Hi, we want our own mine disposal vehicle for the clearance crews. It's a tethered underwater vehicle: the operator steers it out to a mine he has on sonar, leaves a charge beside it and brings the vehicle home. With hired ones we lose days waiting for spares. So our own technicians must be able to repair it on board with hand tools, and swap a failed propeller drive without opening the rest. We'd build about six a year. It's a premium tool: reliability comes before price, but don't spend money on looks.

The charge is fixed. It's a cylinder 450 mm across and 480 mm long, 80 kg in air and 3 kg in the sea. The lug on top has an eye for a 16 mm pin, 38 mm above the top face. It must never drop by itself, whether on deck, on the crane or when the power fails, and dropping it must take a command plus a key turned on deck. The vehicle works down to 100 m, pulls 1,600 N at standstill, makes 1.5 m/s, turns on the spot, dives and climbs. Without power it has to float up, with or without the charge. There are mooring wires about, so give them as little to catch on as you can.

On deck it gets 2.3 by 1.7 m, and it may weigh 500 kg in air without the charge. We hoist with a two-legged sling, with up to 5,500 N in each leg, counting the water that comes up with the vehicle. The lashing at the bow pulls 2,500 N, and we haul in by the tether with up to 2,000 N. Expect knocks against the ship's side at 0.4 m/s. The ship gives three-phase 400 V, 5.2 kW for the vehicle. The tether has eight cores: three phases, earth, a data pair with its reference, and one from the key switch.

---

**1. Carry the charge in the middle**
The charge weighs 31 N in the sea. At the nose of a 2.3 m torpedo, 0.9 m ahead of the balance point, it would give 28 N·m, and the nose would jump at release. In a central bay the lever is 116 mm, so the moment is under 4 N·m. An open frame could hold the same bay, but its tube ends catch mooring wires. I choose a lens-shaped hull, 1,484 mm across and 472 mm deep, round a bay of 464 mm bore. The charge is taller than that, so a belly collar covers its foot with 15 mm to spare.

**2. Flood the hull and keep four spaces dry**
A sealed lens would carry 1 MPa on 1.7 m², or 1.7 MN on each face. The hull therefore floods; two electronics housings and two motor pods stay dry, and the hollow ducts are welded shut.
- Pod barrel, 300 x 5 mm: hoop stress 1 x 150/5 = 30 MPa. The formula for short tubes, with 526 mm between the end rings, puts buckling near 3.8 MPa.
- Housing, 10 mm wall: 1 x 90/10 = 9 MPa.

The shells are A356 castings, 9 mm thick. Glass fibre would be lighter, but every frame, lug and cleat would need a bonded seat; here they are welded in.

**3. Two propellers that also steer**
The pods stand 1,060 mm apart, and unequal thrust turns the vehicle.
- Power: 800 N through a 288 mm duct outlet needs a 3.5 m/s jet, or 1.4 kW ideal. Each motor gives 14 N·m at 1,500 rpm, or 2.2 kW, but is rated so for short runs only (S2); how long it can pull in a closed pod must be worked out from its heat.
- Torque path: the jaw coupling takes 95 N·m. The 20 mm shaft end, counted as 16.5 mm under its keyway, sees 25 MPa at the 22 N·m peak.
- Thrust path: 800 N plus 490 N of sea pressure on the 25 mm shaft reach one of the two 7205 bearings, each rated near 15 kN.

The propellers are of opposite hand, so their torques cancel ahead. On the spot they add to 28 N·m.

**4. Dive by moving a weight**
A third 2.2 kW motor for an upright propeller would bring the shafts to 6.6 kW, against 5.2 kW supplied. Instead, a 60 kg stainless weight slides 120 mm each way in the bow. In the sea that gives 515 N x 0.12 m = 62 N·m. Buoyancy acts about 22 mm above the centre of gravity and rights the hull with up to 90 N·m, so it pitches 34 degrees and its thrust does the rest.

At that pitch the weight pulls 290 N along its rods; the drive is rated for 500 N. The Tr16 x 4 screw then needs 1.1 N·m at 30% efficiency, and the gear motor gives 1.5 N·m. Its thrust collars bear at 1.3 MPa. At a friction of 0.1 they add 0.5 N·m, so the full 500 N is in doubt and the drive must be rated anew; at 290 N, screw and collars take 0.9 N·m. Worm and screw lock themselves.

**5. Float level, and only just**
The lift of 31 foam blocks acts high and forward, with stainless ballast in the collar. By a sum of volumes the vehicle is 6 kg light, and 3 kg light with the charge. Castings can scatter by as much, so eleven slotted trimming plates are fitted, with room for twenty. They slide off into the bay once two nuts are slackened.

**6. Let go only on purpose**
The lug hangs on a stainless pin in a slotted block under the deck. An actuator of 600 N draws the pin 44 mm aft in the sea, where the charge weighs only 31 N; it isn't meant to let go in air. The actuator locks itself, so lost power leaves the pin shut. A relay on the key-switch core must close before its motor can run. On deck and crane a 6 mm safety pin stands through beam, block and release pin.

PTFE rails leave the charge 2.8 mm each side. Only its 31 N takes it out, and I estimate 20 N of friction in a 1 m/s flow.

**7. Take each pull into the frame**
- Sling: each lug is screwed by an M14 to an anchor on a hull rib, so the rim joint isn't the only path. The 20 mm pin sees 2,750 N x 14 mm = 39 N·m, or about 50 MPa.
- Tether: a bronze post lets the bell swing 60 degrees each way. At the top of its bush, 2,000 N x 61 mm gives 35 MPa. The armour is screwed to the bell's cap, so the plug carries nothing.
- Lashing: the fork's 20 mm pin spans 132 mm between the middles of its 8 mm cheeks. With free ends, 2,500 N x 132/4 gives about 105 MPa; a 16 mm pin would see 205, which is yield. If the cheeks held the ends quite stiff, each would take half that moment on a section 33 mm high, or 117 MPa; at 6 mm they would be at yield too.

**8. Keep knocks off the housings**
The housings lie behind the bow openings. Each printed nylon cover bears on a seat plate, then on a frame and a rib; none touches the housing. With 300 kg acting at the cover on an estimated 7.7 kN/mm, a 0.4 m/s knock gives about 19 kN. EPDM fender covers the rim's front and sides, and buttons off to bare the rim screws.

**9. Wire it in two halves**
The starboard housing takes the tether and holds the terminals, 24 V supply and one drive. The port one holds the other drive and the control board. Wet-mate plugs join the units in the flooded hull, so each can be changed without cutting a cable. Leak probes sit in both housings and both pods, and a wet one stops the drives.

**Making, at six a year**
- Shells and tail cones: sand cast. The shells get no milled joint; a shim of 1 to 8 mm, picked at a trial fit, takes up their scatter.
- Frames, ribs, fins: laser-cut 5052, with no tooling.
- Collar, coaming, fairing: spun.
- Barrels, rings, caps, shafts: sawn or turned.
- Propellers: investment cast, for their twisted blades.
- Bow covers and inlet guards: printed PA12, which saves a mould.
- Fenders: compression moulded; the barbs strip out.
- Foam: sawn where the hull allows, milled where it curves.
- Bought: motors, drives, bearings, seals, trim motor, actuator, sensors, connectors, sling.

**Assembly and service**
1. Weld the frame into the lower shell; fit ballast and bay rails.
2. Bolt in the barrels. Build each tail complete with motor, connect its leads, push it home and close its band.
3. Fit lower foam, housings, cover seats, trim unit, sensors, remaining foam and cables.
4. Fit swivel and hanger to the upper shell, then screw it down.
5. Fit covers, fenders, fairing and sling; trim in a tank.

For a drive swap, four band screws free the tail, and slack in the leads lets it out to be disconnected.

**Check against the brief**
- Deck space: met, 2,065 x about 1,510 mm with duct guards on.
- Mass: met by estimate, about 420 kg.
- Charge: fits the bay and pin; its release in a current is to be tested. The slot takes a lug under 22 mm thick that rises less than 24 mm above the eye's centre; is yours within that?
- No unwanted drop: met on deck and crane while the safety pin is in; missed when a charge that wasn't left is hoisted, because the pin must first go back, and that means reaching over the side. The release pin needs a notch where the charge's weight locks it in air but not in the sea. Its slope has to be worked out from the lug's thickness and the friction, then tested: without friction, 45 degrees would hold against 785 N, and the actuator peaks at 800 N; a much steeper slope can jam even in the sea. Afloat, the self-locking actuator alone holds the pin; to be tested with the power cut.
- Command plus key: met.
- 100 m: to be tested. The sums cover barrels and housings; bulkheads, tails and ducts need a pressure test too.
- 1,600 N: missed with a level tether; the thrust itself is to be tested. Pulled at the bell, it lifts the nose with 1,600 x 0.31 = 496 N·m against 90 of righting; the tether must leave near shaft height, and be kept off the ducts. From the stern a rising tether would lift the tail; that pull must be checked against the trim weight's 62 N·m.
- 1.5 m/s: to be tested. About 0.7 m² at a drag coefficient of 0.5 takes 400 N, before the tether. A flow also tries to turn a lens broadside; whether ducts, fins and 90 N·m of righting hold it level needs a sum first.
- Turning on the spot: met, but it heels 18 degrees at rated torque and 29 at the peak.
- Dive and climb: to be tested. It works only with way on; the vehicle can't sink upright, and rises upright only by its few kilograms of lift. A level tether drag over 200 N at the bell cancels the trim weight, so the tether must be paid out slack.
- Floating up: to be confirmed in the tank; 3 kg is a thin margin. What the foam loses when squeezed at 100 m, and what the tether weighs, must be taken off it before the vehicle is released for use.
- Mooring wires: missed; the rim is smooth, but the sling stands in an arch over 300 mm above the deck, and lugs, eyes, fork, horns and fins remain. The sling must be made to lie flat in a dive; the rest is to be tested.
- Sling and tether pulls: sums are low for pin and post; lug, M14, deck and welds still need theirs; proof load to follow.
- Lashing: by the sums, pin and cheeks stay under 60% of yield; proof load to follow. The gap behind the pin lets a lashing of up to 8 mm through; is the ship's thicker?
- 0.4 m/s knock: to be tested.
- 5.2 kW: holds if motors and drives together stay above 86% efficient; to be tested.
- Drive swap with hand tools: met for motor, shaft, seals and propeller; missed for the inverter, which sits in a housing under the upper shell. Each inverter must move into its pod, to come out with the tail; its cooling has to be worked out. Ballast must go forward to match: 2.2 kg moved about 0.8 m aft gives 17 N·m, or 11 degrees of pitch.
- Repair on board: met in part. Screwed and plugged units come out with hand tools, though many only after the upper shell is lifted off; welded parts need a workshop. The ship's kit holds a spare tail, with a propeller of each hand and bumpers on both sides, to serve either pod; may hull welds wait for port?
- Eight tether cores: met.
- Price: not costed.

Two more weak spots. The vehicle hangs tail down, so the trim weight must run forward before hoisting, or the fins land first. And its permanent-magnet motors and steel bearings are magnetic; measure that before working near magnetic mines. If it could fire one, it must stay clear of every mine that might be magnetic until its field is shielded or compensated, and measured again with the motors turning.

**Charge, tether, sling and inverters: not ready for the crews**
The model that follows has no notch in the release pin, no tether point near shaft height, no way to lay the sling flat and no inverters in the pods. All four hold up its release for use.

design.py (build123d, millimetres) builds the pieces and their assembly, and ends with product, the parts list, where each made piece names the folder of its shop programs. Its other words: bodies: what moves as one, the first standing still; joins: how the copies of a body hold; joints: a tree, each at 0 in the pose drawn; after: joints that move first; holds_by: the pair that keeps a setting, or hand, or load; stops: copies that meet at the end of a range; couples: gears, screws, belts and cables; cables: drawn only; order: each copy with the way it comes from, and how far; show: about six seconds of the product at work; comes_out: pulls right out; carries: the load of its use; yearly: how many are made in a year; spec: the ratings, loads, sizes and flows of such a product; drives: what moves each axis; tools: tool points with their payload; balances: it walks, flies, swims or balances; unit: two parts of one bought reducer or screw; harnesses: wires and cables with their ends, holds and runs, cut to length. Part 1 of 5:

FILE: design.py
"""X runs aft, y to starboard, z up. Hull sizes count from the saucer's centre.
Round pieces are drawn about their own z; a profile lists (radius, z), or (radius, z, R) where an arc leads there."""
import functools
import math
from collections import namedtuple

from build123d import *
from build123d import SkipClean


UP, DOWN, AFT, AHEAD, STARBOARD, PORT = (0, 0, 1), (0, 0, -1), (1, 0, 0), (-1, 0, 0), (0, 1, 0), (0, -1, 0)
SIDES, HANDS = (-1, 1), ("port", "starboard")
ON_BASE = (Align.CENTER, Align.CENTER, Align.MIN)
HANGING = (Align.CENTER, Align.CENTER, Align.MAX)
COARSE = {3: 0.5, 4: 0.7, 5: 0.8, 6: 1, 8: 1.25, 10: 1.5, 12: 1.75, 14: 2, 16: 2, 20: 2.5}  # ISO 261
EDGE_BREAK = 0.5  # on cut edges that a hand meets

# depth: at full diameter; thread: tapped length; sink: counterbore (d, depth); cone: countersink's d; clear: metal that a slope leaves over the mouth
Bore = namedtuple("Bore", "at d depth along thread pitch sink cone flat ream clear", defaults=(DOWN, 0, 0, None, 0, False, False, 0))
# floor and mouth are radii; flare: how much wider the mouth is, below and above
Groove = namedtuple("Groove", "floor mouth z0 z1 flare", defaults=((0, 0),))


def polar(r, angle):
    return r * math.cos(math.radians(angle)), r * math.sin(math.radians(angle))


def tan(angle):
    return math.tan(math.radians(angle))


def circle_of(r, count, z, first=0):
    return [(*polar(r, first + 360 * k / count), z) for k in range(count)]


# ---- Hull
CENTRE_Z = 350
RIM_AT, RIM_R = 592, 150  # the rim is an arc of RIM_R about a circle of RIM_AT
DECK_Z, SLOPE, CROWN_R = 236, 20, 80
WALL = 9
LAND_R = 731  # seat of the rim cleats
FIT_UP = 0.15  # gap at welded seams; frames and ribs are scribed and dressed to the lower casting
# The shells are too large for the mill. The upper one lies on a shim, picked from 1 to 8 mm sheet at a trial fit, and stands clear of all frames.
RIM_GAP, CAST_GAP, SHIM_T = 2, 5, 4  # between the shells, over the frames, over the trunk's flange
POD_Y, POD_R = 530, 150
SOCKET_LIP, SOCKET_END, SOCKET_BLEND = 6, 345, 48  # the hull ends in a lip on each barrel where it would be faired in
SEAT_GAP, CAN_GAP = 3, 0.8  # round a barrel in the cast shells, and round a housing in the bow frame
SOCKET_INBOARD_X, SOCKET_SWEEP, SOCKET_LEAN = 530, 2.2, 30  # the lip sweeps aft toward the stern deck
STERN_X, STERN_R, STERN_SLOPE, STERN_ROOT, STERN_BLEND = 900, 34, 18, (400, 96), 40
STERN_NOTCH, STERN_TIP = (790, 385), (920, 285)
WELL_X, WELL_R, WELL_Z, WELL_DRAFT, WELL_LIP = 515, 104, 130, 8, 10
CAN_Y = 516  # the housings lie behind the bow covers
COVER_Y, COVER_HALF, COVER_GAP, COVER_WALL, COVER_ANGLE = 519, (95, 91), 2, 9, 134
COVER_SCREWS, COVER_RECESS = [(53, 24, 0), (-53, -24, 0), (-7, 78, 0), (-7, -78, 0)], 22  # from the port housing's axis: inboard, up
# A blow on a bow cover goes through its body and spigot into a seat, and from there by a frame and a rib into the hull. None of these touches the housing
COVER_BODY, COVER_SPIGOT, COVER_POST_R, COVER_RIB_T = (74, 84), (28, 40, 8), 14, 8  # inner and outer radius; the spigot's length
FENDER_T, FENDER_HALF, FENDER_END = 8, 65, 307
# Each length of fender is buttoned to both shells by barbed studs moulded on its back, and comes off whole to bare the rim screws
BUTTON_D, BUTTON_BARB, BUTTON_HEAD, BUTTON_RISE, BUTTON_PITCH = 10, 1.5, 2.5, 20, (8, 10.5)  # rise and pitch (side, bow) in degrees
SIDE_BUTTONS, BOW_BUTTONS, END_BUTTON_X = [72.5 + k * BUTTON_PITCH[0] for k in range(7)], [180 + k * BUTTON_PITCH[1] for k in range(-3, 4)], FENDER_END - 13
BAY_R, BEAM_W = 232, 70


def hull_z(x, y):
    """Height of the conical deck."""
    dx, dz = polar(RIM_R, 90 - SLOPE)
    return dz + (RIM_AT + dx - math.hypot(x, y)) * tan(SLOPE)


# ---- Frame
TRUNK_T, FLANGE_T, FLANGE_R, DECK_SCREW_R = 6, 10, 268, 250
INNER_Z = DECK_Z - WALL
TRUNK_H = 2 * INNER_Z - FLANGE_T - SHIM_T
FRAME_X, FRAME_T = BAY_R + TRUNK_T, 8
RIB_X, KEEL_T = 62, 12
SHOULDER_X, SHOULDER_T, SHOULDER_RIB_Y, SHOULDER_RIB_T, SHOULDER_GAP = 382, 10, 416, 6, 3  # the frame's aft face; the rib's inboard face; room round the housing
SEAT_T, SEAT_SCREW_R, SEAT_ENTRY = 12, 108, 10  # the spigot's hole is so much longer to outboard, for the cover's slanting way in
SEAT_X = SHOULDER_X + SHOULDER_T + SEAT_T
SEAT_SCREWS = [polar(SEAT_SCREW_R, 180 + s * a) for s in SIDES for a in (45, 78)]
POD_BOLT_R, POD_WINDOW_R, DRIVER_HOLE = 114, 88, 16
STAY_X, STAY_Y, STAY_BAR, STAY_H, STAY_RAKE, STAY_PITCH = 710, 352, (60, 25), 65, 11, 34  # a post in the stern deck carries each pod's weight
EAR_L, EAR_W, EAR_T = 120, 42, 10
GROMMET_HOLE, CABLE_D, BRANCH_D = 32, 10, 5.5
AFT_GROMMETS = {"power": (290, 170), "signal": (335, 135), "stern": (340, 88)}  # (y, z), on both sides
RIB_GROMMETS = {"bow": (290, 190), "trim": (335, 172), "release": (286, 148)}
BOW_GROMMETS = {"bow": (-125, 190), "trim": (-125, 150)}
GUSSET_Y, GUSSET_L, GUSSET_Z = 120, 92, (107, 201)
GUSSET_GROMMETS = {"power": (300, 176), "signal": (312, 132)}  # (x, z)
CLEAT_T, CLEAT_H, CLEAT_ARC, CLEAT_R = 10, 44, 9, LAND_R - 0.6
CLEAT_ANGLES = (78, 100, 162, 198, 260, 282)
CLEAT_SCREW_Z, CLEAT_SCREW_ARC = 11, 3
SENSOR_R, SENSOR_Z, SENSOR_H, SENSOR_SOCKET_Z, ALTIMETER_Z, KEEL_STEP = 25, 96, 74, 12, -82, (430, -150)
SENSOR_SOCKETS = {"aft beacon": (225, 175), "depth": (255, 320), "altimeter": (145,), "beacon": (-45,), "lamp": (180,)}
SENSOR_SWING, DEPTH_X = 58, 310  # room for a sensor's sockets while it is screwed in
LAMP_Z, LAMP_ARM, LAMP_SCREW_PITCH = 150, (160, 25, 16), 13
# The hull floods. Foam lies high and forward and ballast in the belly collar, so that the vehicle floats level and upright, and hangs nearly level.
# 423 kg displace 419 l: it is 6 kg light in the sea, and 3 kg with its store. Buoyancy acts 22 mm over the centre of gravity and rights it with
# up to 90 N m, against the propellers' 28 N m in a turn on the spot. With the trim weight run forward it hangs 8 deg stern down, and lands on its collar.
# Ballast hangs in four stacks; trimming plates are added or taken off through the bay, 0.64 kg in the sea each, for the castings' scatter and the water of the day.
# They are slotted, and slide off their studs into the bay once the two nuts are slackened.
BALLAST_ARC, BALLAST_BORE_R, BALLAST, TRIMMING = 74, 236, (297, 12), (272, 8)  # (outer radius, thickness)
TRIMMING_SLOT, BALLAST_WASHER = 11, (10.5, 20, 2)  # ISO 7089
BALLAST_COUNTS, TRIMMING_COUNTS = {0: 3, 90: 2, 180: 2, 270: 2}, {0: 3, 90: 4, 180: 1, 270: 3}  # by the stack's angle; each has room for five trimming plates
BALLAST_STUD_R, BALLAST_STUD_ARC, BALLAST_ROD_L, BALLAST_BOSS_H = 252, 29, 118, 12
BALLAST_BOSS = [(0, -BALLAST_BOSS_H), (11, -BALLAST_BOSS_H), (12, 1 - BALLAST_BOSS_H), (12, -1), (11, 0), (0, 0)]
FOAM_GAP, FOAM_TOP, FOAM_R = 4, 190, 719
# Blocks that follow the hull: the x of the sawn face, and the section (y, z)
BOW_FOAM = (-FRAME_X - FRAME_T, [(236, 0), (SHOULDER_RIB_Y - 1, 0), (SHOULDER_RIB_Y - 1, FOAM_TOP), (236, FOAM_TOP)])  # the trim unit lifts out between them
WEDGE_FOAM = (405, [(KEEL_T / 2, 0), (280, 0), (280, FOAM_TOP), (140, FOAM_TOP), (140, 85), (KEEL_T / 2, 85)])
BILGE_FOAM, BILGE_FOAM_W = [(-258, -120), (-258, -218), (-320, -218), (-600, -130), (-600, -120)], 460  # (x, z), under the trim weight
# All foam over the trim unit is bonded to the beacon's rail, and lifts off with it after four screws.
BROW_FOAM, BROW_FOAM_X, RAIL_FOAM = (114, 180, 118), -329, (350, 464, 56)  # on the rail, and under it
WING_FOAM, WING_FOAM_W = [(-250, 88), (-250, 222), (-300, 222), (-450, 178), (-616, 123), (-616, 88)], 90  # (x, z), on each edge of the rail's slab
NOSE_FOAM, NOSE_FOAM_W = [(0, -10), (-78, -10), (-78, 35), (-54, 86), (0, 122)], 220  # (x, z), on the front trim plate, with which it lifts out
CHEEK_FOAM, CHEEK_FOAM_L = [(428, 40), (480, 93), (585, 93), (560, 110), (428, 155)], 115  # (y, z), before the bow frame
TRUNK_FOAM, TRUNK_FOAM_Z = [(-230, 74), (-230, 144), (-FRAME_X, 144), (-FRAME_X, 424), (60, 424), (60, 240), (-88, 240), (-208, 140)], (-183, 129)  # (x, y); it clears the guide rods, and cables run over it
BAY_FOAM, BAY_FOAM_H = [(-40, -222), (-150, -170), (-220, -55), (-220, 55), (-150, 170), (-40, 222)], 72  # (x, y), over the store
QUARTER_FOAM = [(-36, 30), (222, 30), (196, 112), (134, 182), (50, 221), (-36, 222)]  # (x, y), beside the release actuator
CROWN_FOAM_R, CROWN_FOAM_H, CROWN_FOAM_EYE = 228, 98, 80  # under the fairing
SIDE_FOAM, SIDE_FOAM_L = [(428, 40), (480, 93), (650, 93), (600, 126), (428, 183)], 298  # (y, z), over and under the housings
RIM_FOAM = [(608, -93), (650, -93), (676, -58), (676, 58), (650, 93), (608, 93)]  # (y, z), outboard of them
CORNER_FOAM, CORNER_FOAM_H = [(FRAME_X, 50), (FRAME_X, 262), (72, 262), (72, 232), (137, 205), (205, 137)], 424  # (x, y), round the trunk
FILLER_FOAM, FILLER_Z = (160, 138, 220), -190  # between side rib and aft frame, where it leaves the plugs and pod bolts free
COLLAR_T, COLLAR_FOOT_R, COLLAR_CORNER, MOUTH_R = 3, 262, 12, 238
COAMING_R, COAMING_H, COAMING_T, COAMING_CORNER = 272, 50, 4, 12

# ---- Deck fittings
FAIRING_R, FAIRING_TOP_R, FAIRING_H, FAIRING_T, FAIRING_EDGE = 322, 263, 112, 2, 7
FAIRING_LEAN = math.degrees(math.atan2(FAIRING_R - FAIRING_TOP_R, FAIRING_H))
VENT_D = 64
VENTS = [(0, 0, FAIRING_H), *circle_of(162, 6, FAIRING_H, 30)]
SCALLOP_ANGLE, SCALLOP_R, SCALLOP_ARC, SCALLOP_OUT, SCALLOP_LIFT = 74, 80, 72, 62, 1.5  # let in as patches
ARCH = [(-142, -16, 0), (-118, 50, 60), (-74, 98, 36), (-32, 50, 60), (-13, -16, 0)]  # (x, z, corner radius)
NOTCH = [(-32, -16, 0), (-32, 44, 14), (32, 44, 14), (32, -16, 0)]  # (y, z, corner radius), before and behind
LATCH_ANGLES, LATCH_Z, LATCH_RIVETS = range(30, 360, 60), 62, (-14, 25)
CATCH_T, CATCH_SLOT_R, CATCH_SLOT = 6, 309, (20, 11)
CATCH = [(301, 36), (COAMING_R, 36), (COAMING_R, 12), (290, 12), (298, 0), (311, 0), (311, 20), (306, 27), (306, 37), (317, 37), (317, 42), (301, 42)]  # (radius, z)
STUD_R, STUD_ANGLES, STUD_FOOT_W, STUD_SCREW_X = 195, (60, 180, 300), 22, 19
LINE_STUD = [(0, 0), (26, 0), (26, 4), (11, 4), (7, 8), (7, 20), (12, 20), (12, 24), (10, 26), (0, 26)]
LUG_X, LUG_Y, LUG_R, LUG_FOOT_Z, LUG_PIN_Z = 66, 392, 34, 200, 272
LUG_SLOT, LUG_SLOT_Z, LUG_W = 27, 236, 56
PIN_SHANK, PIN_END = LUG_W + 0.2, LUG_W + 27  # the plain shank spans both cheeks
LIFTING_PIN = [(0, -16), (14, -16), (15, -15), (15, 0), (9.95, 0), (9.95, PIN_SHANK - 0.5), (9.45, PIN_SHANK), (8, PIN_SHANK), (8, PIN_END - 1.5), (6.5, PIN_END), (0, PIN_END)]
PIN_GROOVES = [Groove(6.5, 8, PIN_SHANK, PIN_SHANK + 3)]
PIN_THREAD, PIN_WASHER = (16, 2, PIN_GROOVES[0].z1, PIN_END), (17, 30, 3)  # ISO 7089
LUG_PIN_H, LUG_SLOT_H = LUG_PIN_Z - LUG_FOOT_Z, LUG_SLOT_Z - LUG_FOOT_Z
ANCHOR_R, ANCHOR_H = 22, 50
ROPE_R, SERVING_R, EYE_R, BRIDLE_LEAN, BRIDLE_RISE, BRIDLE_CROWN = 8, 17, 18.2, 16, 46, 135
SERVING_L = 360
BOSS_R, BOSS_H = 18, 28
EYES = [(156, -373, 235), (156, 373, 235), (-345, 0, 246)]
# The fork's pin lies nearly in the plane of its tongue; x and z count from the eye bolt's boss.
FORK_T, FORK_HALF, FORK_PIN, FORK_PIN_R, FORK_EYE_R, CHEEK_T = 8, 70, (-63, 9), 10, 6.5, 8
FORK_TONGUE = [(-45, FORK_HALF - CHEEK_T), (-27, FORK_HALF - CHEEK_T), (-8, 27, 20), (40, 27, 8)]  # (x, y), one half
FORK_CHEEK, CHEEK_WIRE_HOLE = [(-83, 26, 5), (-80, -11, 5), (-24, -3, 2), (-24, 11, 3), (-41, 28, 5)], (-40, 13)
PORT_AT, PORT_HOLE_R = (-79, 322), 39.5
PORT_GUARD = [(33, -14), (37, -14), (37.7, -13.3), (37.7, 0), (43, 0), (43, 2), (40, 5), (0, 5), (0, 0), (33, 0)]
PORT_WINDOW_R, PORT_BAR, LENS_T = 31, 7, 8
HORN_R, HORN_ANGLE, HORN_T = 532, 33, 8
HORN_L, HORN_H, HORN_EYE, HORN_EYE_R, HORN_PAD = 52, 64, (34, 20), 8, (24, HORN_T, 4)
HORN = [(0, 0), (HORN_L, -HORN_L * tan(SLOPE)), (HORN_L - 4, HORN_H, 6), (28, HORN_H, 6), (20, 24, 30)]
DECK_PLUG_AT = (213, -446)
DOME = [(30, 0), (67, 0), (68, 1), (68, 36), (50, 60, -25), (8, 68, -150), (0, 68), (0, 48), (30, 48)]

# ---- Tether swivel; z counts from the deck
SWIVEL_X, SWIVEL_RANGE, BELL_Z = 347, 60, 72
SWIVEL_FOOT, BUSH_FOOT = -28, -31
STOP_R, STOP_Z, STOP_HALF = 22.5, (10, 23), 90 - SWIVEL_RANGE  # a lug on the socket's rim meets the post's half collar
SWIVEL_SEAT = 50  # drilled in the deck
SWIVEL_SOCKET = [(20.5, SWIVEL_FOOT), (24.4, SWIVEL_FOOT), (24.9, SWIVEL_FOOT + 0.5), (24.9, 0), (31, 0), (31, STOP_Z[1] - 0.5), (30.5, STOP_Z[1]), (STOP_R, STOP_Z[1]),
                 (STOP_R, STOP_Z[0]), (20.5, STOP_Z[0]), (20, STOP_Z[0] - 0.5), (20, SWIVEL_FOOT + 0.5)]
SWIVEL_BUSH = [(17.6, BUSH_FOOT), (28, BUSH_FOOT), (28, SWIVEL_FOOT), (20.04, SWIVEL_FOOT), (20.04, 10), (19.7, 11), (17.6, 11), (17.15, 10.5),
               (17.15, BUSH_FOOT + 0.5)]  # pressed, and its flange shut in by the washer
THRUST_WASHER = (34.6, 56, 3)  # bore, outside, thickness; it takes the tether's upward pull
POST_R, POST_COLLAR_R, POST_COLLAR_Z, POST_FOOT = 21, 31, (11, STOP_Z[1]), BUSH_FOOT - 11
SWIVEL_POST = [(0, POST_FOOT), (16, POST_FOOT), (17, POST_FOOT + 1), (17, POST_COLLAR_Z[0]), (POST_COLLAR_R, POST_COLLAR_Z[0]),
               (POST_COLLAR_R, POST_COLLAR_Z[1]), (POST_R, POST_COLLAR_Z[1]), (POST_R, 88), (15, 94, -6), (0, 94)]
POST_GROOVES = [Groove(16.15, 17, BUSH_FOOT - 4.9, BUSH_FOOT - 3.3)]  # DIN 471, 34 x 1.5
BELL_ROOT, BELL_FACE, BELL_CAP_L = 12, 92, 40
BELL = [(9, BELL_ROOT), (16.9, BELL_ROOT), (16.9, 22), (22, 48), (42, 80, 70), (49, 86), (49, BELL_FACE - 1.5), (47.5, BELL_FACE),
        (31, BELL_FACE), (30, BELL_FACE - 2), (30, 78), (9, 52)]
BELL_CAP = [(22, -12), (29, -12), (29.95, -10.5), (29.95, 0), (47.5, 0), (49, 1.5), (49, 30), (39, BELL_CAP_L, -10), (0, BELL_CAP_L), (0, 18), (22, 18)]
BELL_CAP_GROOVES = [Groove(27.6, 29.95, -8, -4)]

# ---- Pods; z counts aft from the band joint
JOINT_X, BARREL_T = 848, 5
ROOT = FRAME_X + FRAME_T - JOINT_X
BARREL_Z = (ROOT + 18, -58)
WELD_SPIGOT_R = POD_R - BARREL_T - 0.2
SPIGOT_R, NECK_R, RIDGE_R, BAND_HALF = 125, 134, 143, 20  # spigot 250 H8/f7
RIDGE_TOP, RIDGE_FLARE = 5, 2.4
POD_BULKHEAD = [(0, 0), (POD_R - 1, 0), (POD_R, 1), (POD_R, 18), (WELD_SPIGOT_R, 18), (WELD_SPIGOT_R, 23), (WELD_SPIGOT_R - 1, 24), (0, 24)]
JOINT_RING = [(138, -64), (WELD_SPIGOT_R - 1, -64), (WELD_SPIGOT_R, -63), (WELD_SPIGOT_R, BARREL_Z[1]), (POD_R, BARREL_Z[1]), (POD_R, -22), (POD_R - 1, -21),
              (RIDGE_R, -21), (RIDGE_R, 0), (SPIGOT_R + 1.5, 0), (SPIGOT_R, -4), (SPIGOT_R, -42)]
JOINT_RING_GROOVES = [Groove(NECK_R, RIDGE_R, -21, -RIDGE_TOP - RIDGE_FLARE, (0, RIDGE_FLARE))]
BAND_BORE_R = 137
BAND = [(BAND_BORE_R + EDGE_BREAK, -BAND_HALF), (150, -BAND_HALF), (151, 1 - BAND_HALF), (151, BAND_HALF - 1), (150, BAND_HALF), (BAND_BORE_R + EDGE_BREAK, BAND_HALF),
        (BAND_BORE_R, BAND_HALF - EDGE_BREAK), (BAND_BORE_R, EDGE_BREAK - BAND_HALF)]
BAND_GROOVES = [Groove(144.5, BAND_BORE_R, -4.6, 4.6, (2, 2))]
BAND_SPLIT, BAND_SCREW_R, BAND_SCREW_Z, BAND_SEAT = 1.5, 144, 13, 27
CONE_KNEE, CONE_END = (134, 92), (75, 272)
CONE_ANGLE = math.degrees(math.atan2(CONE_KNEE[0] - CONE_END[0], CONE_END[1] - CONE_KNEE[1]))
CONE_FACE, CONE_MOUTH_R = -36, 104
BEARING_R, BEARING_W, SHAFT_R, THRUST_Z, RADIAL_Z = 26, 15, 12.5, 170, 240  # seats 52 H7 and 25 k5
CONE_OUTSIDE = [(CONE_MOUTH_R + 1, CONE_FACE), (SPIGOT_R - 1, CONE_FACE), (SPIGOT_R - 0.04, CONE_FACE + 2), (SPIGOT_R - 0.04, 0), (RIDGE_R, 0), (RIDGE_R, 21),
                (POD_R - 1, 21), (POD_R, 22), (*CONE_KNEE, -380), CONE_END]
CONE_SEATS = [(36, CONE_END[1]), (35, CONE_END[1] - 2), (35, 258), (BEARING_R + 1, 258), (BEARING_R, 257), (BEARING_R, THRUST_Z), (22.5, THRUST_Z), (22.5, 160)]
CONE_ROOM = [(36, 160), (40, 164), (44, 222), (52, 230), (74, 230), (82, 224), (126, 90), (134, 56), (132, 36), (CONE_MOUTH_R - 4, 8), (CONE_MOUTH_R - 4, -30)]
TAIL_CONE = [*CONE_OUTSIDE, *CONE_SEATS, *CONE_ROOM, (CONE_MOUTH_R, -30), (CONE_MOUTH_R, CONE_FACE + 1)]
CONE_GROOVES = [Groove(120.7, SPIGOT_R, -30, -23.4), Groove(120.7, SPIGOT_R, -16, -9.4), Groove(NECK_R, RIDGE_R, RIDGE_TOP + RIDGE_FLARE, 21, (RIDGE_FLARE, 0))]
MOUNT_T = 12
MOTOR_Z = CONE_FACE - MOUNT_T
MOTOR_MOUNT = [(56, 0), (121, 0), (122, 1), (122, MOUNT_T), (CONE_MOUTH_R - 0.03, MOUNT_T), (CONE_MOUTH_R - 0.03, 15), (CONE_MOUTH_R - 1, 16),
               (96, 16), (92, MOUNT_T), (55.02, MOUNT_T), (55.02, 1)]  # IEC B14 face, spigot 110
MOTOR_R, MOTOR_L, MOTOR_SHAFT_R, MOTOR_SHAFT_L = 92, 230, 14, 60  # flange and shaft of IEC frame 100
HUB_L, JAW_L, COUPLING_R = 35, 20, 32.5
COUPLING_Z = MOTOR_Z + MOTOR_SHAFT_L
SHAFT_Z, SHAFT_END, INPUT_R = COUPLING_Z + JAW_L, 431, 10
DOG_R, DOG_Z, SET_SCREW_Z, SET_SCREW_L = 6, 420, 425, 20  # the spinner's set screw bears on the shaft's plain end
PROP_Z, PROP_R, PROP_HUB_R, PROP_PITCH, BLADES, BLADE_Z = (319, 395), 130, 34, 190, 5, 348
BLADE = [(24, 42, 14), (60, 72, 9), (95, 100, 6), (134, 92, 3.5)]  # (radius, chord, thickness along the shaft)
BLADE_EDGE = 2.4
TAPER_Z = 325  # 1:10 from here


def taper_r(z):
    return SHAFT_R - (z - TAPER_Z) / 20


SHAFT = [(0, SHAFT_Z), (INPUT_R - 1, SHAFT_Z), (INPUT_R - 0.01, SHAFT_Z + 1), (INPUT_R - 0.01, SHAFT_Z + HUB_L), (11.3, SHAFT_Z + HUB_L), (11.3, 154),
         (SHAFT_R, 155.2), (SHAFT_R, THRUST_Z + 2 * BEARING_W),
         (15.5, THRUST_Z + 2 * BEARING_W), (15.5, RADIAL_Z), (SHAFT_R, RADIAL_Z), (SHAFT_R, TAPER_Z), (taper_r(393), 393), (8, 393), (8, DOG_Z - 2),
         (DOG_R, DOG_Z), (DOG_R, SHAFT_END - 0.5), (DOG_R - 0.5, SHAFT_END), (0, SHAFT_END)]
SHAFT_GROOVES = [Groove(11.3, SHAFT_R, 168, 171), Groove(6.5, 8, 393, 397)]
SHAFT_THREADS = [(25, 1.5, 154, 168), (16, 2, 397, DOG_Z)]  # (d, pitch, from, to)
KEYS = {"input": (6, 28, SHAFT_Z + 18, 6.5), "propeller": (6, 28, 350, 8)}  # DIN 6885 A: width, length, place, floor
KEYWAY_TOP = 14.3
# The carrier clamps the thrust pair through the spacer and a shim that is peeled to 0.05 of nip; the radial bearing floats in the spacer's 47 H7 mouth.
RADIAL_R, RADIAL_W, SPACER_L, BEARING_SHIM = 23.5, 12, 54.5, (47.5, 51.5, 0.5)
SPACER = [(22.5, 0), (25.5, 0), (25.98, 0.5), (25.98, SPACER_L - 0.3), (25.7, SPACER_L), (RADIAL_R + 0.3, SPACER_L), (RADIAL_R, SPACER_L - 0.5), (RADIAL_R, 37), (22.5, 37)]
LIP_SEAL_Z, LIP_SEAL_R, FACE_SEAL_Z = 259, 16, 284  # the sea presses both seals onto their shoulders; oil lies between them
OIL_CHAMBER_R = 17  # the face seal's seat is to EN 12756, 40 with a shoulder to 34; the lip seal goes in through it
SEAL_SQUEEZE = 0.45
SEAL_CARRIER = [(22.5, RADIAL_Z + BEARING_W), (25.8, RADIAL_Z + BEARING_W), (25.8, 258.5), (34, 258.5), (34.97, 260), (34.97, CONE_END[1]), (CONE_END[0] - 0.5, CONE_END[1]),
                (CONE_END[0] - 0.5, 273), (64, 304), (48, 317, -20), (24, 317), (24, 292), (20.5, 292), (20, 291), (20, FACE_SEAL_Z), (OIL_CHAMBER_R, FACE_SEAL_Z), (OIL_CHAMBER_R, 269.5),
                (LIP_SEAL_R, 266.5), (LIP_SEAL_R, LIP_SEAL_Z), (13.5, LIP_SEAL_Z), (13.5, 256), (22.5, 256)]
CARRIER_GROOVES = [Groove(32.6, 34.97, 263, 267)]
SPINNER_R = 33
SPINNER = [(0, 0), (SPINNER_R - 1, 0), (SPINNER_R, 1), (SPINNER_R, 14), (18, 58, -90), (3, 70, -24), (0, 70)]
TOMMY_D, TOMMY_Z, TOMMY_SPOT_D, TOMMY_SPOT_R = 6, 50, 10, 19.5  # the hole for a tommy bar starts on a spot face
DUCT_Z, DUCT_R, DUCT_BORE_R, DUCT_EXIT_R = (312, 450), (165, 150), 132, 144
# The duct is hollow: its liner is welded in at the lip and in the diffuser, where a vent is left and closed last
LIP_Z, LINER_R, LINER_END = DUCT_Z[0] + 2, 138.5, (135.5, 390)
DUCT = [(160, LIP_Z), (DUCT_R[0] - EDGE_BREAK, LIP_Z), (DUCT_R[0], LIP_Z + EDGE_BREAK), (DUCT_R[1], DUCT_Z[1] - EDGE_BREAK), (DUCT_R[1] - EDGE_BREAK, DUCT_Z[1]),
        (DUCT_EXIT_R + EDGE_BREAK, DUCT_Z[1]), (DUCT_EXIT_R, DUCT_Z[1] - EDGE_BREAK), LINER_END, (LINER_R + 0.1, LINER_END[1]), (LINER_R + 0.1, 386),
        (LINER_R + 1, 385), (152, 385)]
DUCT_LINER = [(157, DUCT_Z[0]), (DUCT_R[0] - 2, DUCT_Z[0]), (DUCT_R[0] - 0.5, LIP_Z - 0.5), (DUCT_R[0] - 0.5, LIP_Z), (159.7, LIP_Z), (159.1, 319), (150, 319), (LINER_R, 329),
              (LINER_R, LINER_END[1] - 0.6), (LINER_R - 0.6, LINER_END[1]), LINER_END, (DUCT_BORE_R, 366), (DUCT_BORE_R, 336), (156, DUCT_Z[0], -30)]
FIN_T, FIN_TIP_R, FIN_ROOT_Z, FIN_EYE, FIN_EYE_R = 6, 216, (128, 244), (173, 417), 8
FOOT_W, FOOT_H, FOOT_SOLE, FOOT_L, RIVET_H, RIVET_XS = 16, 20, 4, 112, 12, (34, 56, 78, 100)
GUARD_T, GUARD_R, GUARD_HOLE_R, GUARD_HOLES_AT, GUARD_EYE_R = 5, DUCT_R[1], 31, 90, 28
INLET_T, INLET_R, STRAP_W, STRAP_T, STRAP_RIB = 4, (66, 165.3), 36, 4, 11
GUARD_PLAY = 0.5
GUARD_PINCH = 1  # the straps' fingers squeeze the rubber disc
GUARD_EAR, GUARD_EAR_R, GUARD_EAR_T, GUARD_PIN_D = (100, 10), 9, 6, 5  # a pin through their ears ties two plates together, behind each upright fin
GUARD_EDGE = FIN_T / 2 + 2 * GUARD_PLAY
BUMPER_T = 3


def cone_r(z):
    return CONE_KNEE[0] - (z - CONE_KNEE[1]) * tan(CONE_ANGLE)


def duct_r(z):
    return DUCT_R[1] + (DUCT_R[0] - DUCT_R[1]) * (DUCT_Z[1] - z) / (DUCT_Z[1] - DUCT_Z[0] - 2)


def on_foot(along, high):
    """(radius, z) of a point on a fin's foot."""
    c, s = polar(1, CONE_ANGLE)
    return cone_r(FIN_ROOT_Z[0]) - along * s + high * c, FIN_ROOT_Z[0] + along * c + high * s


FIN = [(*on_foot(12, FOOT_SOLE + 0.2), 0), (*on_foot(22, FOOT_H), 0), (FIN_TIP_R + 2, 290, 30), (187, DUCT_Z[1] + GUARD_T, 16), (DUCT_R[1] + 0.1, DUCT_Z[1] + GUARD_T, 0),
       (DUCT_R[1] + 0.1, DUCT_Z[1], 0), (duct_r(308) + 0.15, 308, 0), (*on_foot(FOOT_L + 4, FOOT_SOLE + 0.2), 0)]  # (radius, z, corner radius)
BUMPER = [(142, 200, 4), (160, 188, 4), (FIN_TIP_R + 11, 288, 36), (194, 465, 16), (156, 465, 4), (163, 392, 3), (178, 376, 6), (186, 292, 14), (166, 256, 10), (136, 242, 6)]

# ---- Pressure housings; z counts aft from the aft cap's outer face
CAN_R, CAN_BORE_R, CAN_L, CAP_T = 90, 80, 414, 16
CAN_OVERALL = CAN_L + 2 * CAP_T
CAP_SCREW_R, CAP_MOUNT_R, CAP_PORT_R, RIB_WINDOW_R = 85, 75, 45, 64
CAP_RIM = [(CAN_BORE_R - 1, -2 * CAP_T), (CAN_BORE_R - 0.04, 2 - 2 * CAP_T), (CAN_BORE_R - 0.04, -CAP_T), (CAN_R, -CAP_T), (CAN_R, -1), (CAN_R - 1, 0), (0, 0)]
CAP = [(0, -2 * CAP_T), *CAP_RIM]
BLANK_CAP = [(0, -18), (68, -18), (68, -2 * CAP_T), *CAP_RIM]
CAP_GROOVES = [Groove(76.8, CAN_BORE_R, -27.4, -22)]
CAN = [(CAN_BORE_R + 1, 0), (CAN_R, 0), (CAN_R, CAN_L), (CAN_BORE_R + 1, CAN_L), (CAN_BORE_R, CAN_L - 2.5), (CAN_BORE_R, 2.5)]
TRAY_Y, TRAY_T, TRAY_HALF, TRAY_END, TRAY_TAB, TRAY_NOTCH = -25, 5, 73, -408, (54, 30), -125
TRAY_SCREWS = [(x, TRAY_Y + 22) for x in (-64, 64)]
DRIVE_SIZE, DRIVE_Z, DRIVE_FEET = (96, 120, 70), -345, (112, 100)
# Drive and tray are screwed into a cradle that slides in the bore on heat paste: it carries them, and leads their heat to the tube and the sea.
CRADLE_R, CRADLE_L, CRADLE_HALF, CRADLE_TOP, CRADLE_FLOOR = CAN_BORE_R - 0.15, DRIVE_SIZE[1], 63, 25, TRAY_Y - TRAY_T
CRADLE = [(0, 0), (CRADLE_R - 1, 0), (CRADLE_R, 1), (CRADLE_R, CRADLE_L - 1), (CRADLE_R - 1, CRADLE_L), (0, CRADLE_L)]
SUPPLY_SIZE, SUPPLY_Z, SUPPLY_FEET = (96, 56, 30), -225, (112, 36)
BLOCK_SIZE, BLOCK_Z, BLOCK_FEET = (96, 36, 20), -155, (112, 16)
BOARD_SIZE, BOARD_Z, BOARD_FEET, BOARD_LIFT = (90, 110, 1.6), -200, (80, 100), 8
UNIT_FOOT_T, ATTITUDE_SIZE, ATTITUDE_Z, ATTITUDE_FEET = 3, (36, 36, 14), BOARD_Z, (48, 24)
PLUG_END, CONNECTOR_SHANK = 50, 20
PORT_CAN = {"bow": 0, "power": 1, "signal": 2, "motor": 3, "trim": 4, "depth": 5, "release": 6}  # which of a cap's seven ports
STARBOARD_CAN = {"motor": 0, "signal": 1, "power": 2, "tether": 3, "lamp": 4, "leak": 6}
PROBE_SIZE, CAN_PROBE_AT, POD_PROBE_AT = (16, 8, 6), (0, -72), (0, -138)

# ---- Trim unit; it runs wet in the bow, and z counts aft from the bow frame
# 60 kg over 120 mm each way give 62 N m in the sea: 34 deg of pitch, or 200 N of level drag at the bell. A tether that rises at 40 deg to the ship gives no moment.
TRIM_Z, TRIM_TRAVEL, BUFFER_T, LEAD = -44, 120, 3, 4
WEIGHT_W, WEIGHT_H, WEIGHT_L = 460, 140, 120
RAIL_W, RAIL_T, RAIL_SCREW_PITCH = 40, 8, 22
PLATE_T, PLATE_HALF, PLATE_EAR, PLATE_TOP = 12, 190, 25, SENSOR_Z - RAIL_T - TRIM_Z
ROD_D, ROD_PLAY = 20, 0.2  # the rods are ground under size, so that the weight runs free on both, wet and cold
ROD_R, ROD_AT, PLATE_ANODES = (ROD_D - ROD_PLAY) / 2, [(-130, 0), (130, 0)], [(-166, 0), (166, 0)]
TRIM_SPAN = WEIGHT_L + 2 * (TRIM_TRAVEL + BUFFER_T)
END_PLATE_Z, MOTOR_PLATE_Z = -PLATE_T, -PLATE_T - TRIM_SPAN  # the faces that look at the weight
WEIGHT_Z = MOTOR_PLATE_Z + BUFFER_T + TRIM_TRAVEL
SADDLE_XS = [z - FRAME_X - FRAME_T for z in (MOTOR_PLATE_Z - PLATE_T, END_PLATE_Z)]  # their front faces
SADDLE_HALF, SADDLE_SCREW_YS = 140, (-88, -66, 66, 88)
RAIL_X = (sum(SADDLE_XS) + PLATE_T) / 2
ROD_END = PLATE_T + 13
GUIDE_ROD = [(0, -ROD_END), (4, -ROD_END), (5, 1 - ROD_END), (5, 0), (ROD_R - 0.5, 0), (ROD_R, 0.5), (ROD_R, TRIM_SPAN - 0.5), (ROD_R - 0.5, TRIM_SPAN), (5, TRIM_SPAN),
             (5, TRIM_SPAN + ROD_END - 1), (4, TRIM_SPAN + ROD_END), (0, TRIM_SPAN + ROD_END)]
ROD_THREADS = [(10, 1.5, -ROD_END, -8), (10, 1.5, TRIM_SPAN + 8, TRIM_SPAN + ROD_END)]
BUSH_R, BUSH_L = 11.5, 30  # 23 H7
NUT_R, NUT_L, NUT_FLANGE_R, NUT_FLANGE_T, NUT_SCREW_X, NUT_SUNK = 12, 32, 23, 8, 17.5, 26
GEARBOX_SIZE, GEARBOX_PILOT, GEARBOX_SCREWS = (56, 56, 50), (24, 2), [(a * 18, b * 18) for a in SIDES for b in SIDES]  # pilot 24 H7/g6
JOURNAL_R, JOURNAL_L, JOURNAL_SEAT, JOURNAL_FLANGE, END_PLAY = 6, 11, 16, (26, 2), 0.15  # 16 H7
THRUST_COLLAR_L, COLLAR_PIN, COLLAR_RECESS = 12, (4, 24), (30, 13)  # the weight runs over the collars at the ends of its travel
THRUST_COLLAR_Z = JOURNAL_FLANGE[1] + END_PLAY
THRUST_COLLAR = [(JOURNAL_R + 0.3, 0), (12.7, 0), (13, 0.3), (13, THRUST_COLLAR_L - 0.5), (12.5, THRUST_COLLAR_L), (JOURNAL_R + 0.3, THRUST_COLLAR_L),
                 (JOURNAL_R, THRUST_COLLAR_L - 0.3), (JOURNAL_R, 0.3)]  # 12 H7
JOURNAL_BUSH = [(JOURNAL_R + 0.05, -JOURNAL_FLANGE[1]), (JOURNAL_FLANGE[0] / 2, -JOURNAL_FLANGE[1]), (JOURNAL_FLANGE[0] / 2, 0), (JOURNAL_SEAT / 2 + 0.025, 0),
                (JOURNAL_SEAT / 2 + 0.025, 8.5), (JOURNAL_SEAT / 2 - 0.3, 9), (JOURNAL_R + 0.05, 9)]

# ---- Store hanger; z counts from the underside of the deck's beam
# The store is 450 across and 480 long, with a shoulder of R60 and a heel of R30. Its 80 kg act 80 below its middle; it displaces 75 l, and so weighs 3 kg in the sea.
# Its lug hangs on the pin, 38 over its top: so it stands 10 under the foam and 15 over the collar's foot. The pin is drawn aft to let it go.
HANGER_X, HANGER_W, HANGER_H, HANGER_SLOT, HANGER_ROOF = (-34, 98), 50, 65, 22, 20
HANGER_SCREWS = [(a * 23, b * 16) for a in SIDES for b in SIDES]
RELEASE_Z, RELEASE_STROKE, RELEASE_BUSH, RELEASE_PIN_X = -44, 44, (16, 18, 10), (-30, 48)  # 18 H7
RELEASE_PIN = [(0, RELEASE_PIN_X[0]), (6, RELEASE_PIN_X[0]), (7.95, RELEASE_PIN_X[0] + 4), (7.95, RELEASE_PIN_X[1] - 0.5), (7.45, RELEASE_PIN_X[1]), (0, RELEASE_PIN_X[1])]
ACTUATOR_R, ACTUATOR_L, ACTUATOR_FLANGE, ACTUATOR_SOCKET_Z = 18, 122, (50, 40, 6), 34
ACTUATOR_SCREWS = [(a * 19, b * 15) for a in SIDES for b in SIDES]
# On deck and on the crane a safety pin stands through beam, hanger and release pin. It is drawn through the fairing's middle vent once the vehicle is afloat.
SAFETY_X, SAFETY_D, SAFETY_HOLE, SAFETY_FLOOR, SAFETY_L, SAFETY_PULL = 26, 6, 6.5, -62, 164, 200
SAFETY_EYE_R, SAFETY_EYE_H, SAFETY_GAP = 14, 28, 4  # its eye takes a lanyard
# The store slides only on PTFE: six rails down the trunk, and eight pads round the wider mouth. A flow of 1 m/s gives 20 N of friction against its 31 N.
BAY_PAD, BAY_PAD_R, BAY_PAD_ANGLES = (20, 330, 4), 227.8, range(20, 360, 60)  # clear of frames and ribs; dressed to a gauge of 455 once the trunk is welded
BAY_PAD_Z, BAY_PAD_SCREWS, PAD_SCREW_SUNK = BAY_PAD[1] / 2 - DECK_Z, (-138, -46, 46, 138), 0.2
MOUTH_PAD, MOUTH_PAD_ANGLES = (20, 40, 5), [a + s * 15 for a in range(0, 360, 90) for s in SIDES]
MOUTH_PAD_R, MOUTH_PAD_SCREWS = BAY_R + MOUTH_PAD[0] / 2, [(3, s * 12) for s in SIDES]


# ---- Holes
def feet(pitch, z=0):
    return [(a * pitch[0] / 2, z + b * pitch[1] / 2) for a in SIDES for b in SIDES]


def gland_port(at, depth, along=DOWN):
    return Bore(at, 20, depth + 6, along, depth + 3, 1.5)  # M20 x 1.5


def earth_hole(at, along):
    return Bore(at, 4, 12, along, 9)


def deck_normal(x, y):
    r, z = polar(1, 90 - SLOPE)
    return Vector(x * r / math.hypot(x, y), y * r / math.hypot(x, y), z)


def latch_plane(angle):
    """On the fairing's cone: y up the slope, z outward."""
    seat = Plane((FAIRING_R + FIT_UP - LATCH_Z * tan(FAIRING_LEAN), 0, LATCH_Z), STARBOARD, (1, 0, tan(FAIRING_LEAN)))
    return Plane(Rot(Z=angle) * seat.location)


def rim_buttons(angles, row):
    """Holes square to the rim; row 1 is in the upper shell, -1 in the lower."""
    r, z = polar(1, row * BUTTON_RISE)
    return [Bore((*polar(RIM_AT + RIM_R * r, a), RIM_R * z), BUTTON_D, WALL + 1, (*polar(-r, a), -z), flat=True) for a in angles]


def end_button(side, row):
    """The hole in the lip of a barrel's socket."""
    y, z = polar(1, row * BUTTON_RISE)
    r = POD_R + SOCKET_LIP
    return Bore((END_BUTTON_X, side * (POD_Y + r * y), r * z), BUTTON_D, SOCKET_LIP - SEAT_GAP + 1, (0, -side * y, -z), flat=True)


def side_buttons(side, row):
    return [*rim_buttons([side * a for a in SIDE_BUTTONS], row), end_button(side, row)]


def button_holes(row):
    return [*side_buttons(-1, row), *rim_buttons(BOW_BUTTONS, row), *side_buttons(1, row)]


RIM_SCREW_ANGLES = [a + b for a in CLEAT_ANGLES for b in (-CLEAT_SCREW_ARC, CLEAT_SCREW_ARC)]
RIM_SCREW_R, RIM_SCREW_SUNK = RIM_AT + RIM_R - 0.4, 1
RIM_HOLES = [Bore((*polar(RIM_SCREW_R, a), CLEAT_SCREW_Z), 6.6, 14, (*polar(-1, a), 0), cone=13.4 + 2 * RIM_SCREW_SUNK, clear=2) for a in RIM_SCREW_ANGLES]
DECK_SCREWS = circle_of(DECK_SCREW_R, 12, 0, 15)
DOME_SCREWS = circle_of(44, 3, 0)
SLEEVE_GRIP, SLEEVE_FLANGE, SLEEVE_HOLE = 40, 2, 9.2  # screws clamp domes and bow covers through steel sleeves
SLEEVE = [(3.3, 0), (6.2, 0), (6.5, 0.3), (6.5, SLEEVE_FLANGE), (4.4, SLEEVE_FLANGE), (4.4, SLEEVE_FLANGE + SLEEVE_GRIP), (3.3, SLEEVE_FLANGE + SLEEVE_GRIP)]
DECK_PLUG_HOLE = Bore((*DECK_PLUG_AT, hull_z(*DECK_PLUG_AT)), 20, 15, tuple(-deck_normal(*DECK_PLUG_AT)), 12, 1.5)
BEAM_HOLES = [Bore((*at, DECK_Z), 9, 12, cone=17.92) for at in HANGER_SCREWS]  # ISO 10642 M8: the heads bear in cut seats, under the cast skin
UPPER_SHELL_HOLES = [
    *RIM_HOLES, DECK_PLUG_HOLE, *button_holes(1), Bore((SAFETY_X, 0, DECK_Z), 8, 12, cone=13),
    *[Bore((x, y, DECK_Z), 9, 12) for x, y, _ in DECK_SCREWS],
    *[Bore(at, 16, 12) for at in circle_of(288, 4, DECK_Z, 45)],  # air vents
    *[Bore((x, y, DECK_Z), 2 * BOSS_R, 30, flat=True) for x, y, _ in EYES],
    *[Bore((s * WELL_X + x, y, WELL_Z), 6, 13, thread=11) for s in SIDES for x, y, _ in DOME_SCREWS],
    Bore((SWIVEL_X, 0, DECK_Z), SWIVEL_SEAT, 14, flat=True),
    *BEAM_HOLES]
BALLAST_STUDS = [(*polar(BALLAST_STUD_R, a + s * BALLAST_STUD_ARC), -DECK_Z) for a in TRIMMING_COUNTS for s in SIDES]
ANODES = circle_of(253, 4, -DECK_Z, 45)  # inside the collar, on bare metal
COLLAR_HOLES = [Bore((x, y, 0), 12, COLLAR_T + 3, UP) for x, y, _ in ANODES + BALLAST_STUDS]  # for their screws and studs

MOUTH_HOLES = [Bore(tuple((Rot(Z=a) * Pos(MOUTH_PAD_R + x, y)).position), 3.4, COLLAR_T + 2, UP, cone=6.72) for a in MOUTH_PAD_ANGLES for x, y in MOUTH_PAD_SCREWS]
MOUTH_PAD_HOLES = [Bore((*at, MOUTH_PAD[2]), 3.4, MOUTH_PAD[2] + 1) for at in MOUTH_PAD_SCREWS]
BAY_PAD_HOLES = [Bore((0, y, 0), 4.5, BAY_PAD[2] + 1, UP, cone=8.96 + 2 * PAD_SCREW_SUNK) for y in BAY_PAD_SCREWS]
LOWER_SHELL_HOLES = [*[Bore(at, 6, 13, UP, 11) for at in ANODES], *[Bore(at, 11, 12, UP) for at in BALLAST_STUDS], *button_holes(-1),
                     *[Bore(at, 24, 12, UP) for at in circle_of(298, 4, -DECK_Z, 45)]]  # drains
TRUNK_GROMMET_Z = 162  # over the store
TRUNK_HOLES = [Bore((0, -FRAME_X, INNER_Z + TRUNK_GROMMET_Z), GROMMET_HOLE, TRUNK_T + 3, STARBOARD, flat=True),
               *[Bore((*polar(FRAME_X, a), INNER_Z + BAY_PAD_Z + z), 4, TRUNK_T + 4, (*polar(-1, a), 0), TRUNK_T + 2) for a in BAY_PAD_ANGLES for z in BAY_PAD_SCREWS]]
SHOULDER_HOLES = [Bore((CAN_Y + y, z, SHOULDER_T), 8, SHOULDER_T + 5, thread=SHOULDER_T + 3) for y, z in SEAT_SCREWS]
SEAT_HOLES = [*[Bore((CAN_Y + y, z, SEAT_T), 9, SEAT_T + 1) for y, z in SEAT_SCREWS], *[Bore((CAN_Y - y, z, SEAT_T), 6, SEAT_T + 5, thread=SEAT_T + 3) for y, z, _ in COVER_SCREWS]]
FLANGE_HOLES = [Bore((x, y, FLANGE_T), 8, FLANGE_T + 5, thread=FLANGE_T + 3) for x, y, _ in DECK_SCREWS]
COAMING_HOLES = [Bore((x, y, 0), 9, COAMING_T + 2, UP) for x, y, _ in DECK_SCREWS]
CLEAT_HOLES = [Bore((*polar(CLEAT_R, a), CLEAT_SCREW_Z), 6, CLEAT_T + 5, (*polar(-1, a), 0), CLEAT_T + 3) for a in (-CLEAT_SCREW_ARC, CLEAT_SCREW_ARC)]
STAY_HOLES = [Bore((s * STAY_PITCH / 2, 0, 0), 10, 23, thread=19) for s in SIDES]
BALLAST_BOSS_HOLES = [Bore((0, 0, 0), 10, BALLAST_BOSS_H + 7, thread=BALLAST_BOSS_H + 4)]
KEEL_HOLES = [Bore((x, z, KEEL_T / 2), 5, 13, (0, -s, 0), 10) for x, z, s in ((WELL_X, ALTIMETER_Z, -1), (WELL_X, SENSOR_Z, 1), (DEPTH_X, KEEL_STEP[1], 1))]
SADDLE_HOLES = [Bore((y, TRIM_Z - PLATE_EAR, PLATE_T / 2), 6, 19, PORT, 15) for y in SADDLE_SCREW_YS]
LAMP_ARM_HOLES = [Bore((PORT_AT[0] - RIB_X, 0, 0), 5, 12.5, thread=10), *[Bore((0, s * LAMP_SCREW_PITCH / 2, -LAMP_ARM[2] / 2), 5, 18, AHEAD, 15) for s in SIDES]]
HANGER_HOLES = [*[Bore((*at, 0), 8, 23, thread=19) for at in HANGER_SCREWS], *[Bore((HANGER_X[1], y, RELEASE_Z + z), 4, 15, AHEAD, 12) for y, z in ACTUATOR_SCREWS],
                Bore((HANGER_X[1] - 10, 0, -HANGER_H), 8, HANGER_H + RELEASE_Z, UP),  # lets out the water behind the pin
                Bore((SAFETY_X, 0, 0), SAFETY_HOLE, -SAFETY_FLOOR - 0.75), Bore((SAFETY_X, 0, -HANGER_H), 3, 5, UP),  # the safety pin's hole, and its drain
                Bore((HANGER_X[1], 0, RELEASE_Z), RELEASE_BUSH[1], HANGER_X[1] - HANGER_X[0] + 2, AHEAD, ream=True)]
RELEASE_PIN_HOLES = [Bore((0, 0, RELEASE_PIN_X[1]), 6, 15, thread=12), Bore((0, RELEASE_BUSH[0] / 2, SAFETY_X), 7, RELEASE_BUSH[0] + 1, PORT)]
PIN_HOLES = [Bore((0, -15, -8), 6, 31, STARBOARD)]  # for a tommy bar, and the keeper wire
FAIRING_HOLES = [*[Bore(tuple(latch_plane(a).from_local_coords((0, y, 0))), 3.1, 6, tuple(-latch_plane(a).z_dir)) for a in LATCH_ANGLES for y in LATCH_RIVETS],
                 *[Bore((*polar(STUD_R + s * STUD_SCREW_X, a), FAIRING_H), 4.5, 5) for a in STUD_ANGLES for s in SIDES]]
STUD_HOLES = [Bore((s * STUD_SCREW_X, 0, 0), 4.5, 5, UP) for s in SIDES]
LUG_SEAT = 19
LUG_HOLES = [Bore((0, 0, LUG_SLOT_H), 16, LUG_SLOT_H + 1, sink=(24, LUG_SLOT_H - LUG_SEAT)), Bore((LUG_W / 2, 0, LUG_PIN_H), 20.5, LUG_W + 1, AHEAD)]
ANCHOR = [(0, -ANCHOR_H), (ANCHOR_R - 1, -ANCHOR_H), (ANCHOR_R, 1 - ANCHOR_H), (ANCHOR_R, -1), (ANCHOR_R - 1, 0), (0, 0)]
ANCHOR_HOLES = [Bore((0, 0, 0), 14, 36, thread=30)]
DECK_BOSS = [(0, -BOSS_H), (BOSS_R - 1, -BOSS_H), (BOSS_R - 0.1, 1 - BOSS_H), (BOSS_R - 0.1, -1), (BOSS_R - 1, 0), (0, 0)]
BOSS_HOLES = [Bore((0, 0, 0), 12, BOSS_H + 7, thread=BOSS_H + 4)]
FORK_PIN_PROFILE = [(0, -FORK_HALF - 3), (FORK_PIN_R - 1, -FORK_HALF - 3), (FORK_PIN_R - 0.1, -FORK_HALF - 2), (FORK_PIN_R - 0.1, FORK_HALF + 2), (FORK_PIN_R - 1, FORK_HALF + 3), (0, FORK_HALF + 3)]
DOME_HOLES = [*[Bore((x, y, 68), SLEEVE_HOLE, 69, sink=(14, 68 - SLEEVE_GRIP)) for x, y, _ in DOME_SCREWS],
              *[Bore((*polar(68, a), 24), 8, 42, (*polar(-1, a), 0)) for a in range(30, 360, 60)],
              *[Bore(at, 5, 22, UP) for at in circle_of(26, 3, DOME[-1][1], 60)]]  # these let the air out of its roof
POST_HOLES = [Bore((0, 0, POST_FOOT), 20, BELL_Z - POST_FOOT + 8, UP, 24, 1.5), Bore((POST_R, 0, BELL_Z), 18, POST_R - 2, AHEAD, sink=(34, POST_R - BELL_ROOT))]
BELL_SCREWS, BELL_SEAT = circle_of(37, 4, 0, 45), 28
POTTING_HOLE = Bore((-20.5, 0, 40), 10, 19, AFT, 15, 1, clear=2)  # the bell is filled with gel once it is wired
BELL_HOLES = [*[Bore((x, y, BELL_FACE), 4, 10, thread=8.5) for x, y, _ in BELL_SCREWS], POTTING_HOLE]
# The tether's armour socket, with its bend restrictor, goes over the cap and takes six M6 screws, so that the plug inside it carries nothing.
ARMOUR_HOLES = [Bore((*polar(49, a), 24), 6, 13, (*polar(-1, a), 0), 10) for a in range(0, 360, 60)]
BELL_EARTH, POD_EARTH, CAP_EARTH = earth_hole((-16, 0, BELL_CAP[-1][1]), UP), earth_hole((0, 0, POD_BULKHEAD[-1][1]), DOWN), earth_hole((0, 64, -2 * CAP_T), UP)
BELL_CAP_HOLES = [gland_port((0, 0, BELL_CAP_L), 22), *[Bore((x, y, BELL_CAP_L), 4.5, BELL_CAP_L + 1, sink=(8, BELL_CAP_L - BELL_SEAT)) for x, y, _ in BELL_SCREWS]]
POD_PORT_AT, POD_LEAK_AT, POD_ANODE_AT, CAN_ANODE_AT = (0, -45), (0, 55), (52, 0), (0, 0)
PURGE_X = 740
PURGE_HOLE = Bore((0, POD_R, PURGE_X - JOINT_X - BARREL_Z[0]), 8, BARREL_T + 6, PORT, BARREL_T + 4, 1)  # lets the air out while the tail is pushed in
DOWEL_AT, DOWEL_D, DOWEL_L = (0, 130.5, 0), 4, 12  # clocks the tail and takes the motor's torque
RING_HOLES = [Bore(DOWEL_AT, DOWEL_D, DOWEL_L / 2 + 1, ream=True)]
POD_BOLTS = circle_of(POD_BOLT_R, 8, 0, 22.5)
